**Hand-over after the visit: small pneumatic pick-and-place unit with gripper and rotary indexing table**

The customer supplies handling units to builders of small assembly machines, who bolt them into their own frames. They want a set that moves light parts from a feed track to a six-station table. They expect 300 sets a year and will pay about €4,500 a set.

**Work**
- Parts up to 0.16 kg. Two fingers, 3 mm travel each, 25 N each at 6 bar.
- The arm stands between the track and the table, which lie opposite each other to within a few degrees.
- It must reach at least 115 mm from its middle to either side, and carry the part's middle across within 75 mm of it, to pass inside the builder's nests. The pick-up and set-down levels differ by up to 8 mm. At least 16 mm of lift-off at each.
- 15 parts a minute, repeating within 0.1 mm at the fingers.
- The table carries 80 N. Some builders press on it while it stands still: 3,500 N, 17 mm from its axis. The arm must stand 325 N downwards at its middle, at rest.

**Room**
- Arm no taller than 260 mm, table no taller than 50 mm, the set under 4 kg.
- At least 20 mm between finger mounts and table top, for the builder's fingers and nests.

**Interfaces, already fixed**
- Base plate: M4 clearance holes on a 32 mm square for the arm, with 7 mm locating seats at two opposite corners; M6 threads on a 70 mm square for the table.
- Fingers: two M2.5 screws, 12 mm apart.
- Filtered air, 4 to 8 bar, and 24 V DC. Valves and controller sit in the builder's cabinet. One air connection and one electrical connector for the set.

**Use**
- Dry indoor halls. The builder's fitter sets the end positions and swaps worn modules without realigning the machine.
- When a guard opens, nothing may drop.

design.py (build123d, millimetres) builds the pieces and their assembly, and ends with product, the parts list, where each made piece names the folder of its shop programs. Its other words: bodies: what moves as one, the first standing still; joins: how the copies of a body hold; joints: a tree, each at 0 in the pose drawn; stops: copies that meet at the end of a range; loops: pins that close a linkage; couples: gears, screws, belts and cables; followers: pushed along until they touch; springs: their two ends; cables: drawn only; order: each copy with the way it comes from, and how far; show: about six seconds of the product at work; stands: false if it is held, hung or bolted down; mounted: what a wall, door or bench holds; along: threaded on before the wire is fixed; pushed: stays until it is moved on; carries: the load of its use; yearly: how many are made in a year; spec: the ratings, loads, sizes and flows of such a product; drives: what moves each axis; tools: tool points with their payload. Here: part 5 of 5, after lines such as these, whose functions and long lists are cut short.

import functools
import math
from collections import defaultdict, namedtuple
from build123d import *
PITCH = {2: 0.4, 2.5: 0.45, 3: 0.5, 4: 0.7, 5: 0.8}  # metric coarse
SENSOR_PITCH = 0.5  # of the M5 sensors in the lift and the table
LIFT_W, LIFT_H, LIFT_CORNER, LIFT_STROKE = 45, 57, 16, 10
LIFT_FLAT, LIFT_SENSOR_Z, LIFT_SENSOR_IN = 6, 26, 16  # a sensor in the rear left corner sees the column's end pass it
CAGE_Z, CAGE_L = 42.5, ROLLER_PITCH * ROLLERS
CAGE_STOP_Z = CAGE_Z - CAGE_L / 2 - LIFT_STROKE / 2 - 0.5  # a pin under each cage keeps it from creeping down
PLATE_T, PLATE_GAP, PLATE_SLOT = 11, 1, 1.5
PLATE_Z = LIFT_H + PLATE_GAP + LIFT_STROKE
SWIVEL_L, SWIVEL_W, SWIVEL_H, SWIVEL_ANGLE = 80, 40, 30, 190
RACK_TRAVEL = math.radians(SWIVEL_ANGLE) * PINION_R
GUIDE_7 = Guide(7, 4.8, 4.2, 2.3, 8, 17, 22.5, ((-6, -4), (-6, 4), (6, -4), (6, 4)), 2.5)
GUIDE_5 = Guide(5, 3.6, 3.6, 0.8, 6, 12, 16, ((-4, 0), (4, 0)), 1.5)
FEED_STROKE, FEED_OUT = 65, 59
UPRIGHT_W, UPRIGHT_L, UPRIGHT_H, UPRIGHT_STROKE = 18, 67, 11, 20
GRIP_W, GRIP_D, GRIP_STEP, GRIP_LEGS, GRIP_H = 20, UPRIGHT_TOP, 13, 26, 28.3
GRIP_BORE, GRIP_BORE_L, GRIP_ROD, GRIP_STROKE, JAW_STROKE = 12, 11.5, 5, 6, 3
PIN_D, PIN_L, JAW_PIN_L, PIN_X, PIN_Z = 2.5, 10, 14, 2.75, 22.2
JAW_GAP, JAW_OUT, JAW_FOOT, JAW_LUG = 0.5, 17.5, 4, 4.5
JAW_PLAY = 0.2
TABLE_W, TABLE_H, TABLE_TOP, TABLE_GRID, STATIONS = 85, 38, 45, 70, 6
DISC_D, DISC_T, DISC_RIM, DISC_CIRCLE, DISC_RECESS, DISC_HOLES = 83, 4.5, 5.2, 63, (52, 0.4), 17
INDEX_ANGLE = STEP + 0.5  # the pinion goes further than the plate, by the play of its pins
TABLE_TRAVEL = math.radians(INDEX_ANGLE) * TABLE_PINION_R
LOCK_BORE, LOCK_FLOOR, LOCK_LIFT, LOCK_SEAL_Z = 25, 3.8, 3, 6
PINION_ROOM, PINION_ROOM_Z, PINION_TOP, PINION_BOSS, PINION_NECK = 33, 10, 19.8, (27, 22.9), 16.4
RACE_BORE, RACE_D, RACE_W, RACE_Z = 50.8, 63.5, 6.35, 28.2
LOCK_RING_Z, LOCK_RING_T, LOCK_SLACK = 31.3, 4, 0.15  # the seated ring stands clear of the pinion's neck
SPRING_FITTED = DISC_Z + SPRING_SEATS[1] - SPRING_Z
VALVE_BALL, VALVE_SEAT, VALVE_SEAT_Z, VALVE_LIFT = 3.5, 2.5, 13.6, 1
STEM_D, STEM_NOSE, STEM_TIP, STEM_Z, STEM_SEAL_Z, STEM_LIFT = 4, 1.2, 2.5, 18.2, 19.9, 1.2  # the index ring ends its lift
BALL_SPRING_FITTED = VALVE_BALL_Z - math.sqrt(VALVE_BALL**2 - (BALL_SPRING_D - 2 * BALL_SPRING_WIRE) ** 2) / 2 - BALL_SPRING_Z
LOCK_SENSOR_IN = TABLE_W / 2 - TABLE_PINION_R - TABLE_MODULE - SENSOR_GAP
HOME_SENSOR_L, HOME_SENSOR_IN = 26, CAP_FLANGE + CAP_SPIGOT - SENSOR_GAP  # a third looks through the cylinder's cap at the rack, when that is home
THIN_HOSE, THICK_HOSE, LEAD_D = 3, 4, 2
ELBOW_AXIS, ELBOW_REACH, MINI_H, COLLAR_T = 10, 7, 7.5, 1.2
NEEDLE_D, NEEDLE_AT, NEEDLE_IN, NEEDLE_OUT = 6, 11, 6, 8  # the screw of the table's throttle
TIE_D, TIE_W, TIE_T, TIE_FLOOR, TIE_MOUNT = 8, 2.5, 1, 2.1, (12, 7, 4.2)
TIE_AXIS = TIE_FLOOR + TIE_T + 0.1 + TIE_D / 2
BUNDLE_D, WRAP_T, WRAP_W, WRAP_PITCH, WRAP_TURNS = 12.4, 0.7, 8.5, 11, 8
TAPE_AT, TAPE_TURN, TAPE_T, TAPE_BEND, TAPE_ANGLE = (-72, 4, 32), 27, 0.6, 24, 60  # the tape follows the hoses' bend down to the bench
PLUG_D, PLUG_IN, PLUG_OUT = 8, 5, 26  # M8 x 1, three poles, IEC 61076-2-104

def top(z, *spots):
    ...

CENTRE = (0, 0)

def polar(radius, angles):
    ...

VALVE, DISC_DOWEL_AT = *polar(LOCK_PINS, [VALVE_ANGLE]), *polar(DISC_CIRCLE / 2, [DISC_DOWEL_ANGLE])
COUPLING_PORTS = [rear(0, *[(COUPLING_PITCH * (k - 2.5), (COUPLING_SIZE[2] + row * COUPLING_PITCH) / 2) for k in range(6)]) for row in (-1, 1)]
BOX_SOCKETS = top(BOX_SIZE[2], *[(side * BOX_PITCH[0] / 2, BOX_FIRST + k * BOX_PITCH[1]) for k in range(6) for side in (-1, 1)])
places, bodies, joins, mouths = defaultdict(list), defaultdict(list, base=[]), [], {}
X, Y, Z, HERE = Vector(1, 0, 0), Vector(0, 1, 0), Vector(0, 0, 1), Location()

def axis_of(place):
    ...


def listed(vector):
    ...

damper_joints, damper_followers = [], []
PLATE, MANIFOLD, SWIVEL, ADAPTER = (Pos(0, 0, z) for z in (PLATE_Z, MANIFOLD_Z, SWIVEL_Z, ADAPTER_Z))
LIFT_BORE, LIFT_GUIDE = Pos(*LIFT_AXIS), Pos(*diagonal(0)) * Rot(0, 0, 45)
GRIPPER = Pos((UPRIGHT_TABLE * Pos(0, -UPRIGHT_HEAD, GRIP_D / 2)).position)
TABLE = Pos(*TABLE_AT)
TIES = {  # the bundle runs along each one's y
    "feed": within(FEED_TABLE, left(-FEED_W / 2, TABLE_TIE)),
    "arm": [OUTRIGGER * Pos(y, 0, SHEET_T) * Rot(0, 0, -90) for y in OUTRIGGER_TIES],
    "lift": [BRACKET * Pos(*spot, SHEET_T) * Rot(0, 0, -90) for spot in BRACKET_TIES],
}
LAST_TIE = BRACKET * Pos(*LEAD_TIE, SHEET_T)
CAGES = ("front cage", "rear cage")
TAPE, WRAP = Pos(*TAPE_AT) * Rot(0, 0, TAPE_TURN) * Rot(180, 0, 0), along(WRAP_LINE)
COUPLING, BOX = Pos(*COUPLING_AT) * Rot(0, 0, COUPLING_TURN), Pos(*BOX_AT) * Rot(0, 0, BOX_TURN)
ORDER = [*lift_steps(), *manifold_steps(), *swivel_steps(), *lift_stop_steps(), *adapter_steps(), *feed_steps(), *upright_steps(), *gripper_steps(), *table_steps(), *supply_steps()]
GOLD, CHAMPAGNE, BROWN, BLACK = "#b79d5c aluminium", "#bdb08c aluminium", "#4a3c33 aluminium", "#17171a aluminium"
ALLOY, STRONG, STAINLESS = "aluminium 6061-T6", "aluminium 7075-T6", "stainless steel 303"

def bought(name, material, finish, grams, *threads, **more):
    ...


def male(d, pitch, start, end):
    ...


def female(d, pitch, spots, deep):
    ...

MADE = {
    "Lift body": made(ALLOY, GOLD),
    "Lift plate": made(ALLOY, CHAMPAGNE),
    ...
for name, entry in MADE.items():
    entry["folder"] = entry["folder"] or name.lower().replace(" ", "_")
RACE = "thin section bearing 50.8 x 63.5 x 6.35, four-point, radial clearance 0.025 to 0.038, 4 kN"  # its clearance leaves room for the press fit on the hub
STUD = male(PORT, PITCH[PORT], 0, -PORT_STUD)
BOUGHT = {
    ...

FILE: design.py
    "Race outer ring": bought(RACE, "bearing steel 100Cr6", "steel", 17.9),
    "Race inner ring": bought(RACE, "bearing steel 100Cr6", "steel", 16),
    "Race balls": bought(RACE, "bearing steel 100Cr6", "steel", 5),
    "Roller cage": bought("linear crossed roller cage, 6 rollers of 3 mm", "bearing steel 100Cr6", "steel", 1.4),
    "Feed rail": bought("profile rail and carriage miniature 7, standard, 122 long, 0.98 kN", "stainless steel 420", "stainless steel", 25),
    "Feed carriage": bought("profile rail and carriage miniature 7, standard, 122 long, 0.98 kN", "stainless steel 420", "stainless steel", 10, female(2, PITCH[2], top(GUIDE_7.height, *GUIDE_7.holes), GUIDE_7.deep)),
    "Upright rail": bought("profile rail and carriage miniature 5, standard, 63 long, 0.56 kN", "stainless steel 420", "stainless steel", 7),
    "Upright carriage": bought("profile rail and carriage miniature 5, standard, 63 long, 0.56 kN", "stainless steel 420", "stainless steel", 3.5, female(2, PITCH[2], top(GUIDE_5.height, *GUIDE_5.holes), GUIDE_5.deep)),
    "Elbow stud": bought("push-in elbow M5 for 3 mm hose, with sealing ring, 10 bar", "brass C360", "nickel", 2, STUD),
    "Elbow body": bought("push-in elbow M5 for 3 mm hose, with sealing ring, 10 bar", "PBT-GF30", "black plastic", 0.8),
    "Fitting M3": bought("push-in banjo elbow M3 for 3 mm hose, with sealing ring, 10 bar", "brass C360", "nickel", 1.2, male(3, PITCH[3], 0, -2.5)),
    "Fitting M5": bought("push-in fitting M5 for 4 mm hose, with sealing ring, 10 bar", "brass C360", "nickel", 2.3, STUD),
    "Gripper sensor": bought("inductive proximity sensor 3 x 12, flush, range 0.8 mm, 24 V 10 mA, PNP", STAINLESS, "stainless steel", 0.5),
    "Lift sensor": bought("inductive proximity sensor M5 x 0.5 x 25 with lock nut, flush, range 1.5 mm, 24 V 10 mA, PNP, normally closed", STAINLESS, "stainless steel", 3.5, male(5, SENSOR_PITCH, 0, -LIFT_SENSOR_IN)),
    **{name: bought("inductive proximity sensor M5 x 0.5 x 38 with lock nut, flush, range 1.5 mm, 24 V 10 mA, PNP", STAINLESS, "stainless steel", 5, male(5, SENSOR_PITCH, 0, -LOCK_SENSOR_IN)) for name in ("Lock sensor", "Step sensor")},
    "Home sensor": bought("pressure-proof inductive proximity sensor M5 x 0.5 x 26 with sealing nut, 20 bar, flush, range 1 mm, 24 V 10 mA, PNP", STAINLESS, "stainless steel", 3.6, male(5, SENSOR_PITCH, 0, -HOME_SENSOR_IN)),
    "Collar nut M12x1": bought("sealing lock nut M12 x 1", STAINLESS, "stainless steel", 4, female(12, 1, top(6, CENTRE), 6)),
    "Table throttle": bought("two-way needle throttle cartridge M10 x 1, with sealing ring and nose seal, 10 bar", "brass C360", "#3a2a22 brass", 15, male(10, 1, 0, -8), female(NEEDLE_D, 0.5, top(NEEDLE_AT, CENTRE), NEEDLE_IN)),
    "Throttle needle": bought("two-way needle throttle cartridge M10 x 1, with sealing ring and nose seal, 10 bar", STAINLESS, "stainless steel", 2.8, male(NEEDLE_D, 0.5, NEEDLE_AT - NEEDLE_IN, NEEDLE_AT + 2)),
    "Throttle seal": bought("two-way needle throttle cartridge M10 x 1, with sealing ring and nose seal, 10 bar", "PA6", "white plastic", 0.4),
    "Supply coupling": bought("keyed pneumatic multi-pole coupling, 12 push-in ways for 3 and 4 mm hose, 10 bar", ALLOY, BLACK, 45),
    "Sensor distributor": bought("passive sensor distributor box, 12 sockets M8 3-pole, connector M16 14-pole, 24 V 2 A, IP67", "PBT-GF30", "black plastic", 120, female(PLUG_D, 1, BOX_SOCKETS, PLUG_IN + 2)),
    "Sensor plug": bought("keyed plug M8 3-pole with coupling screw, moulded on the sensor's lead, 24 V 2 A", "TPU", "black plastic", 4, male(PLUG_D, 1, 0, -PLUG_IN)),
    "Spiral wrap": bought("spiral wrap 12 mm", "HDPE", "black plastic", 1.8, flexible=True),
    "Tape": bought("insulating tape 18 mm", "PVC", "black plastic", 0.5, flexible=True),
    "Tie mount": bought("cable tie saddle 12 x 7, for a countersunk M3 screw", "PA6", "black plastic", 0.2),
    "Cable tie": bought("cable tie 2.5 x 100, nylon, 80 N", "PA6", "black plastic", 0.2, flexible=True),
    "Wiper": bought("wiper seal 14 x 20 x 2", "TPU", "#1f8f96 plastic", 0.4),
}
for name, kind in (("Throttle 3", "Throttle 3"), ("Throttle 4", "Throttle 4"), ("Elbow", "Elbow stud"), ("Fitting M3", "Fitting M3"), ("Fitting M5", "Fitting M5")):
    BOUGHT[name + " ring"] = bought(BOUGHT[kind]["bought"], "acetal (POM)", "#4a86d8 plastic", 0.05)


def joint(name, kind, on, moves, at, axis, span, **more):
    return {"name": name, "type": kind, "on": on, "moves": moves, "at": listed(at.position), "axis": listed(axis), "range": span, **more}


def drive(name, still, moving, rated, peak, speed):
    return {"joint": name, "by": [still + "-1", moving + "-1"], "rated": rated, "peak": peak, "speed": speed}


def flow(start, end):
    """Through the manifold and the pinion shaft."""
    return {"of": "air", "bar": 6, "in": listed((mouths[start][1] * Pos(0, 0, -2)).position), "out": listed((mouths[end][1] * Pos(0, 0, -2)).position), "bore": 1}


def lifted(height):
    """The roller cages go half as far as the column."""
    return {"lift": height, **{cage: height / 2 for cage in CAGES}}


def on(body, *points):
    return [[body, listed(p)] for p in points]


def leaving(name, way=1, beyond=0):
    body, place, _ = mouths[name]
    return [[body, listed((place * Pos(0, 0, beyond)).position), listed(axis_of(place) * way)]]


def line(name, *legs):
    d = mouths[name][2]
    return {"d": d, "finish": "dark grey plastic" if d == LEAD_D else "#2b8be0 plastic", "through": [*leaving(name), *[point for leg in legs for point in leg]]}


def passing(body, place, heading):
    return [[body, listed(place.position), listed(heading)]]


def into_coupling(row, column):
    place = COUPLING * COUPLING_PORTS[row][column] * Pos(0, 0, COLLAR_T)
    return passing("base", place, -axis_of(place))


def plugged(k):
    return passing("base", places["Sensor plug"][k] * Pos(0, 0, PLUG_OUT), -Z)


def wrapped(k):
    """Along the spiral wrap in lane k, and on to its port."""
    return [point for z in range(0, WRAP_PITCH * WRAP_TURNS + 1, 2 * WRAP_PITCH) for point in passing("base", WRAP * Pos(*LANES[k], z), axis_of(WRAP))] + into_coupling(*LANE_PORTS[k])


def hose_home(k):
    stations = [TAPE * Pos(0, TAPE_BEND) * Rot(-angle, 0, 0) * Pos(0, -TAPE_BEND) for angle in (0, TAPE_ANGLE / 2, TAPE_ANGLE)]
    return [point for station in stations for point in passing("base", station * Pos(*LANES[k]), axis_of(station))] + wrapped(k)


def bundled(body, lane, *stations):
    """A lane of the arm's bundle at stations (point, heading)."""
    frames = [Plane(at, Vector(heading).cross(Z), heading) for at, heading in stations]
    return [[body, listed(frame.from_local_coords(lane)), listed(frame.z_dir)] for frame in frames]


def tied(body, lane, ties):
    return bundled(body, lane, *[((tie * Pos(0, y, TIE_AXIS)).position, Plane(tie).y_dir) for tie, y in ((ties[0], -2), (ties[-1], 2))])


def swing_loop(lane):
    """360 long between outrigger and bracket, which come 205 apart at the far stop. It bows outward, over 30 clear of the dampers, at a radius of four diameters or more."""
    return (tied("arm", lane, TIES["arm"]) + bundled("arm", lane, ((-52, 152, 164), (-0.6, 0.7, -0.3)), ((-115, 172, 138), (-0.9, -0.25, -0.4)))
            + bundled("lift", lane, ((-164, 113, 107), (-0.3, -0.9, -0.3)), ((-160, 35, 90), (0.35, -0.9, -0.1))) + tied("lift", lane, TIES["lift"]))


def along_arm(k):
    return bundled("arm", BUNDLE[k], ((-52, 34, 176), (0.3, 1, -0.1))) + swing_loop(BUNDLE[k])


def feed_loop(k):
    """From the tie on the feed table to the outrigger; it bows out to the left as the table comes in."""
    return tied("feed", BUNDLE[k], TIES["feed"]) + bundled("arm", BUNDLE[k], ((-55, -16, 182), (-0.15, 1, -0.1))) + along_arm(k)


def lead_home(k):
    """Through the bracket's last tie, and to plug 5 + k in a bow that takes up the lift's stroke."""
    return tied("lift", BUNDLE[k], [LAST_TIE]) + plugged(5 + k)


def over_bracket(k):
    return bundled("lift", BUNDLE[k], ((-77, 12, 86), (0.3, 1, 0))) + lead_home(k - 2)


def table_lead(k):
    """Under the wrap, and along its far side to plug 2 k."""
    apart = (LEAD_D + 0.2) * k
    return on("base", (-10, -91 - apart, 2), (-42, -91 - apart, 1.2), (-58 - apart, -66, 1.2), (-78 - apart, 0, 1.2), (-73 - apart, 22, 1.5), (-56 - apart, 32 + apart, 6),
              (-44, 37 + apart, 26), (-44 - apart, 47 + 4 * apart, 55)) + plugged(2 * k)


BUNDLE = ((-1.55, 1.6), (1.55, 1.6), (0, -0.45), (-2.6, -0.7), (2.6, -0.7), (-1.05, -2.45), (1.05, -2.45))  # two hoses and five leads
LANES = polar(4.7, range(75, 286, 42)) + [(0, 1.5), (0, -1.5)] + polar(4.2, (-29, 29))  # eight thin hoses, and the lift's two
LANE_PORTS = ((1, 3), (1, 1), (1, 0), (0, 0), (0, 1), (0, 3), (1, 2), (0, 2), (1, 5), (1, 4))
# Supply: filtered air at 4 to 8 bar through the supply coupling, and 24 V DC at 0.12 A for the sensors, fused in the cabinet, through the distributor's M16 connector.
# Valves, all 5/2 in the cabinet: lift: hoses raise, lower; swivel: swing, swing back; table: index, lock; gripper: open, close;
#   upright slide: ways 1 and 2 of the rotary feed, then up, down; feed slide: ways 3 and 4, then in, out.
# The stop button and the machine's guard open a dump valve with soft restart. The gripper's valve is bistable, and is fed ahead of it
#   through a non-return valve, so the part stays gripped; pilot check valves in the lines raise and up keep lift and upright from sinking.
# Inputs: twelve inductive sensors of 10 mA, each on a three-core lead of its name with its own plug in the distributor; the controller times "gripper is shut".
#   It turns the table's valve round at "rack is forward"; the table is ready at "table is locked" and "rack is home" together
CABLES = [
    line("up", on("feed", (9, -91, 194)), on("arm", (24, -37, 194)), leaving("to up", -1)),
    line("down", on("feed", (10, -81, 225)), on("arm", (24, -26, 215)), leaving("to down", -1)),
    line("in", on("arm", (-33, -11, 174)), leaving("to in", -1)),
    line("out", on("arm", (-33, 11, 174)), leaving("to out", -1)),
    *[line(f"way {k}", hose_home(lane)) for k, lane in enumerate((7, 6, 5, 0), 1)],
    line("swing", on("lift", (-62, -22, 66)), hose_home(1)),
    line("swing back", on("lift", (-66, 22, 72)), hose_home(4)),
    line("lower", on("base", (44, 29.5, 60), (56.5, 29.5, 42), (41, 29.5, 17), (10, 30, 7), (-24, 26, 7), (-40, 3, 9)), wrapped(8)),
    line("raise", on("base", (-24, 26, 14), (-39, 4, 20)), wrapped(9)),
    *[line(name, on("upright", (-38 - 2 * k, -102, z), (-44 - 3 * k, -95, 151)), on("feed", (-39 - 3 * k, -113, 177)), feed_loop(k), on("lift", (-78, -4 - 4 * k, 70)), hose_home(3 - k))
      for k, (name, z) in enumerate((("open", 133), ("close", 126)))],
    line("gripper is open", on("upright", (-20, -111, 129), (-31, -103, 137), (-41, -97, 154)), on("feed", (-36, -112, 179)), feed_loop(2), over_bracket(2)),
    line("upright is up", on("feed", (-34, -128, 230), (-40, -120, 216), (-39, -112, 197)), feed_loop(5), over_bracket(5)),
    line("upright is down", on("feed", (-35, -130, 135), (-42, -124, 148), (-41, -116, 178)), feed_loop(3), over_bracket(3)),
    line("feed is out", on("arm", (3, -44, 179), (1, -45, 159), (-12, -37, 153), (-38, -26, 156), (-50, 0, 166)), along_arm(4), over_bracket(4)),
    line("feed is in", on("arm", (-3, 99, 182), (-12, 90, 163), (-16, 72, 154), (-26, 52, 154), (-34, 53, 170)), swing_loop(BUNDLE[6]), over_bracket(6)),
    {"d": TIE_D, "finish": "black plastic", "through": swing_loop(CENTRE)},  # a braided sleeve keeps the loop's seven lines together
    line("swivel is home", on("lift", (-68, -9, 139), (-75, 12, 133), (-76, 22, 113), (-75, 26, 95)), lead_home(5)),
    line("swivel is round", on("lift", (-69, 17, 135), (-72, 23, 113), (-72.5, 26, 95)), lead_home(6)),
    line("lift is down", on("base", (29, 1, 9), (27, 22, 3), (6, 44, 3), (-14, 62, 16), (-24, 73, 54)), plugged(3)),
    line("lift is up", on("base", (-34, 36, 33), (-36, 47, 54)), plugged(1)),
    line("index", on("base", (41, -120, 4), (2, -101, 4.5), (-22, -106, 4.5)), into_coupling(0, 4)),
    line("lock", on("base", (8, -120, 7), (-5, -106, 5), (-15, -109, 4.7)), into_coupling(0, 5)),
    line("rack is home", on("base", (36, -108, 9)), table_lead(0)),
    line("table is locked", on("base", (22, -109, 9)), table_lead(1)),
    line("rack is forward", on("base", (18, -110, 12)), table_lead(2)),
]

CLAMPED = {  # what each slit block locks
    "Big clamp block-1": ("Lift stop screw-1", "Damper M6-1"),
    **{f"Big clamp block-{k + 1}": (f"Feed stop screw-{k}", f"Damper M6-{k + 1}") for k in (1, 2)},
    **{f"Small clamp block-{k}": (f"Upright stop screw-{k}", f"Damper M5-{k}") for k in (1, 2)},
}

product = {
    "name": "Miniature pneumatic pick-and-place robot with a parallel gripper and a rotary indexing table",
    "yearly": 300,
    "pieces": {**MADE, **BOUGHT},
    "bodies": dict(bodies),
    "joins": joins + [[copy, block, "clamp"] for block, copies in CLAMPED.items() for copy in copies],
    "joints": [
        joint("lift", "slide", "base", "lift", LIFT_GUIDE * Pos(0, 0, CAGE_Z), Z, [-LIFT_STROKE, 0]),
        # the cages roll, and go half as far as the column
        *[joint(body, "slide", "base", body, place, Z, [CAGE_STOP_Z - CAGE_Z + CAGE_L / 2, PLATE_Z + PLATE_SLOT - CAGE_Z - CAGE_L / 2], holds_by=[f"Roller cage-{k}", f"Track rail-{k}"]) for k, (body, place) in enumerate(zip(CAGES, places["Roller cage"]), 1)],
        joint("swivel", "hinge", "lift", "arm", SWIVEL * Pos(0, 0, SWIVEL_H / 2), Z, [0, SWIVEL_ANGLE]),
        joint("front rack", "slide", "lift", "front rack", places["Swivel rack piston"][0], X, [0, RACK_TRAVEL]),
        joint("rear rack", "slide", "lift", "rear rack", places["Swivel rack piston"][1], -X, [0, RACK_TRAVEL]),
        joint("feed", "slide", "arm", "feed", places["Feed carriage"][0], -Y, [-FEED_OUT, FEED_STROKE - FEED_OUT]),
        joint("upright", "slide", "feed", "upright", places["Upright carriage"][0], -Z, [0, UPRIGHT_STROKE]),
        joint("grip", "slide", "upright", "grip", GRIPPER * Pos(0, 0, -GRIP_BORE_L), -Z, [0, GRIP_STROKE]),
        joint("right jaw", "slide", "upright", "right jaw", places["Guide shaft"][0], X, [0, JAW_STROKE]),
        joint("left jaw", "slide", "upright", "left jaw", places["Guide shaft"][1], -X, [0, JAW_STROKE]),
        joint("unlock", "slide", "base", "lock piston", TABLE * Pos(0, 0, LOCK_SEAL_Z), Z, [0, LOCK_LIFT]),
        # the pinion stands on the lock piston and turns on the centre post; it goes forward lifted, and back lowered
        joint("index", "hinge", "lock piston", "table pinion", TABLE * Pos(0, 0, PINION_TOP), -Z, [0, INDEX_ANGLE], after={"unlock": LOCK_LIFT}),
        joint("table rack", "slide", "base", "table rack", places["Table rack piston"][0], -Y, [0, TABLE_TRAVEL]),
        {"name": "table", "type": "hinge", "on": "base", "moves": "table", "at": listed(TABLE.position + Z * RACE_Z), "axis": listed(-Z)},
        joint("lock ring", "slide", "table", "lock ring", TABLE * Pos(0, 0, LOCK_RING_Z), Z, [0, LOCK_LIFT - LOCK_SLACK]),
        joint("valve stem", "slide", "base", "valve stem", TABLE * Pos(*VALVE, STEM_SEAL_Z), Z, [0, STEM_LIFT]),
        joint("valve ball", "slide", "base", "valve ball", places["Valve ball"][0], Z, [0, VALVE_LIFT]),
        *damper_joints,
    ],
    "stops": [
        {"joint": "lift", "at": -LIFT_STROKE, "between": ["Lift striker-1", "Lift stop screw-1"]},
        {"joint": "lift", "at": 0, "between": ["Lift buffer-1", "Lift body-1"]},
        {"joint": "swivel", "at": 0, "between": ["Rocker-1", "Swivel stop screw-1"]},
        {"joint": "swivel", "at": SWIVEL_ANGLE, "between": ["Rocker-1", "Swivel stop screw-2"]},
        {"joint": "feed", "at": FEED_STROKE - FEED_OUT, "between": ["Feed striker-1", "Feed stop screw-1"]},
        {"joint": "feed", "at": -FEED_OUT, "between": ["Feed striker-1", "Feed stop screw-2"]},
        {"joint": "upright", "at": UPRIGHT_STROKE, "between": ["Upright striker-1", "Upright stop screw-1"]},
        {"joint": "upright", "at": 0, "between": ["Upright striker-1", "Upright stop screw-2"]},
    ],
    "loops": [{"between": ["grip", body], "type": "slot", "at": listed((GRIPPER * Pos(side * PIN_X, 0, -PIN_Z)).position), "axis": listed(Y), "along": [side * JAW_STROKE, 0, GRIP_STROKE]}
              for side, body in ((1, "right jaw"), (-1, "left jaw"))],
    "couples": [
        {"follows": "front rack", "drive": "swivel", "ratio": RACK_TRAVEL / SWIVEL_ANGLE, "between": ["Swivel rack piston-1", "Pinion shaft-1"]},
        {"follows": "rear rack", "drive": "swivel", "ratio": RACK_TRAVEL / SWIVEL_ANGLE, "between": ["Swivel rack piston-2", "Pinion shaft-1"]},
        {"follows": "table rack", "drive": "index", "ratio": TABLE_TRAVEL / INDEX_ANGLE, "between": ["Table rack piston-1", "Table pinion-1"]},
    ],
    "followers": [
        {"joint": "table", "between": ["Table hub-1", "Pin 3x6-1"], "pushed": True},
        {"joint": "lock ring", "between": ["Lock ring-1", "Table pinion-1"], "toward": -1},
        {"joint": "valve stem", "between": ["Valve stem-1", *[f"{name}-{k + 1}" for name in ("Lock pin", "Pin 3x12") for k in range(len(places[name]))]], "toward": 1},
        {"joint": "valve ball", "between": ["Valve ball-1", "Valve stem-1"], "toward": 1},
        *damper_followers,
    ],
    "springs": [{"copy": f"Lock spring-{k}", "from": ["lock ring", listed(place.position)], "to": ["table", listed(place.position + Z * SPRING_FITTED)]} for k, place in enumerate(places["Lock spring"], 1)]
    + [{"copy": "Valve spring-1", "from": ["base", listed(place.position)], "to": ["valve ball", listed(place.position + Z * BALL_SPRING_FITTED)]} for place in places["Valve spring"]],

    "drives": [  # rated at 6 bar and peak at 8, after the seals' drag; the lift pulls 55 N and the feed 13
        drive("lift", "Lift body", "Lift piston", 80, 107, 100),
        drive("swivel", "Swivel housing", "Swivel rack piston", 0.94, 1.25, 330),  # both racks push
        drive("feed", "Feed body", "Feed piston", 18, 24, 300),
        drive("upright", "Upright body", "Upright piston", 12.7, 17.9, 200),  # lifting, on 26 mm2: 7.5 N at 4 bar, where the load asks 2.7 and the damper 3; it pushes down with 17
        drive("grip", "Gripper body", "Gripper piston", 51, 69, 200),  # closing, on 93 mm2; it opens with 63
        drive("unlock", "Table housing", "Lock piston", 180, 240, 100),  # these two share one valve; the link and the sequence valve put them in order
        drive("index", "Table housing", "Table rack piston", 1, 1.33, 400),
    ],
    "tools": [{"on": "Jaw-1", "at": listed(GRIPPER.position + Vector(JAW_GAP, 0, -GRIP_H - JAW_PLAY - JAW_FOOT)), "payload_kg": 0.16}],
    "cables": CABLES,
    "order": ORDER,
    "show": [
        {"move": {"grip": GRIP_STROKE, "feed": FEED_STROKE - FEED_OUT}, "seconds": 0.2},
        {"move": {"upright": UPRIGHT_STROKE, **lifted(-LIFT_STROKE)}, "seconds": 0.4},
        {"move": {"grip": 0}, "seconds": 0.2},
        {"move": {"upright": 0, **lifted(0)}, "seconds": 0.4},
        {"move": {"feed": -FEED_OUT, "unlock": LOCK_LIFT}, "seconds": 0.5},
        {"move": {"swivel": SWIVEL_ANGLE, "index": INDEX_ANGLE}, "seconds": 0.9},
        {"move": {"feed": FEED_STROKE - FEED_OUT, "unlock": 0}, "seconds": 0.5},
        {"move": {"upright": UPRIGHT_STROKE, "index": 0}, "seconds": 0.4},
        {"move": {"grip": GRIP_STROKE}, "seconds": 0.2},
        {"move": {"upright": 0}, "seconds": 0.4},
        {"move": {"feed": -FEED_OUT, "grip": 0}, "seconds": 0.5},
        {"move": {"swivel": 0}, "seconds": 0.9},
        {"move": {"feed": FEED_STROKE - FEED_OUT}, "seconds": 0.5},
    ],
    "stands": False,
    "mounted": ["Lift body-1", "Table housing-1"],
    "carries": [{"on": ["Table plate-1"], "newtons": 80}],
    "spec": {
        "grams": 3000,  # the whole set, about
        "volts": 24,
        "work": [{"drive": "grip", "by": "fluid", "out": "right jaw", "travel": JAW_STROKE, "newtons": 25, "rated": 51},
                 {"drive": "unlock", "by": "fluid", "out": "lock ring", "travel": LOCK_LIFT - LOCK_SLACK, "newtons": 20, "rated": 180}],  # beyond the 77 N of the lock springs
        "flows": [flow("way 1", "to up"), flow("way 2", "to down"), flow("way 3", "to in"), flow("way 4", "to out")],
        "loads": [{"in": f"{name}-1", "bar": 8} for name in ("Lift body", "Swivel housing", "Feed body", "Upright body", "Gripper body", "Table housing")]
        + [{"on": "Table plate-1", "newtons": 3500, "way": listed(-Z), "at": listed(TABLE.position + Z * TABLE_TOP + X * DISC_HOLES)},  # static ratings of the table and the swivel
           {"on": "Rocker-1", "newtons": 325, "way": listed(-Z), "at": listed(ADAPTER.position)}],
    },
}
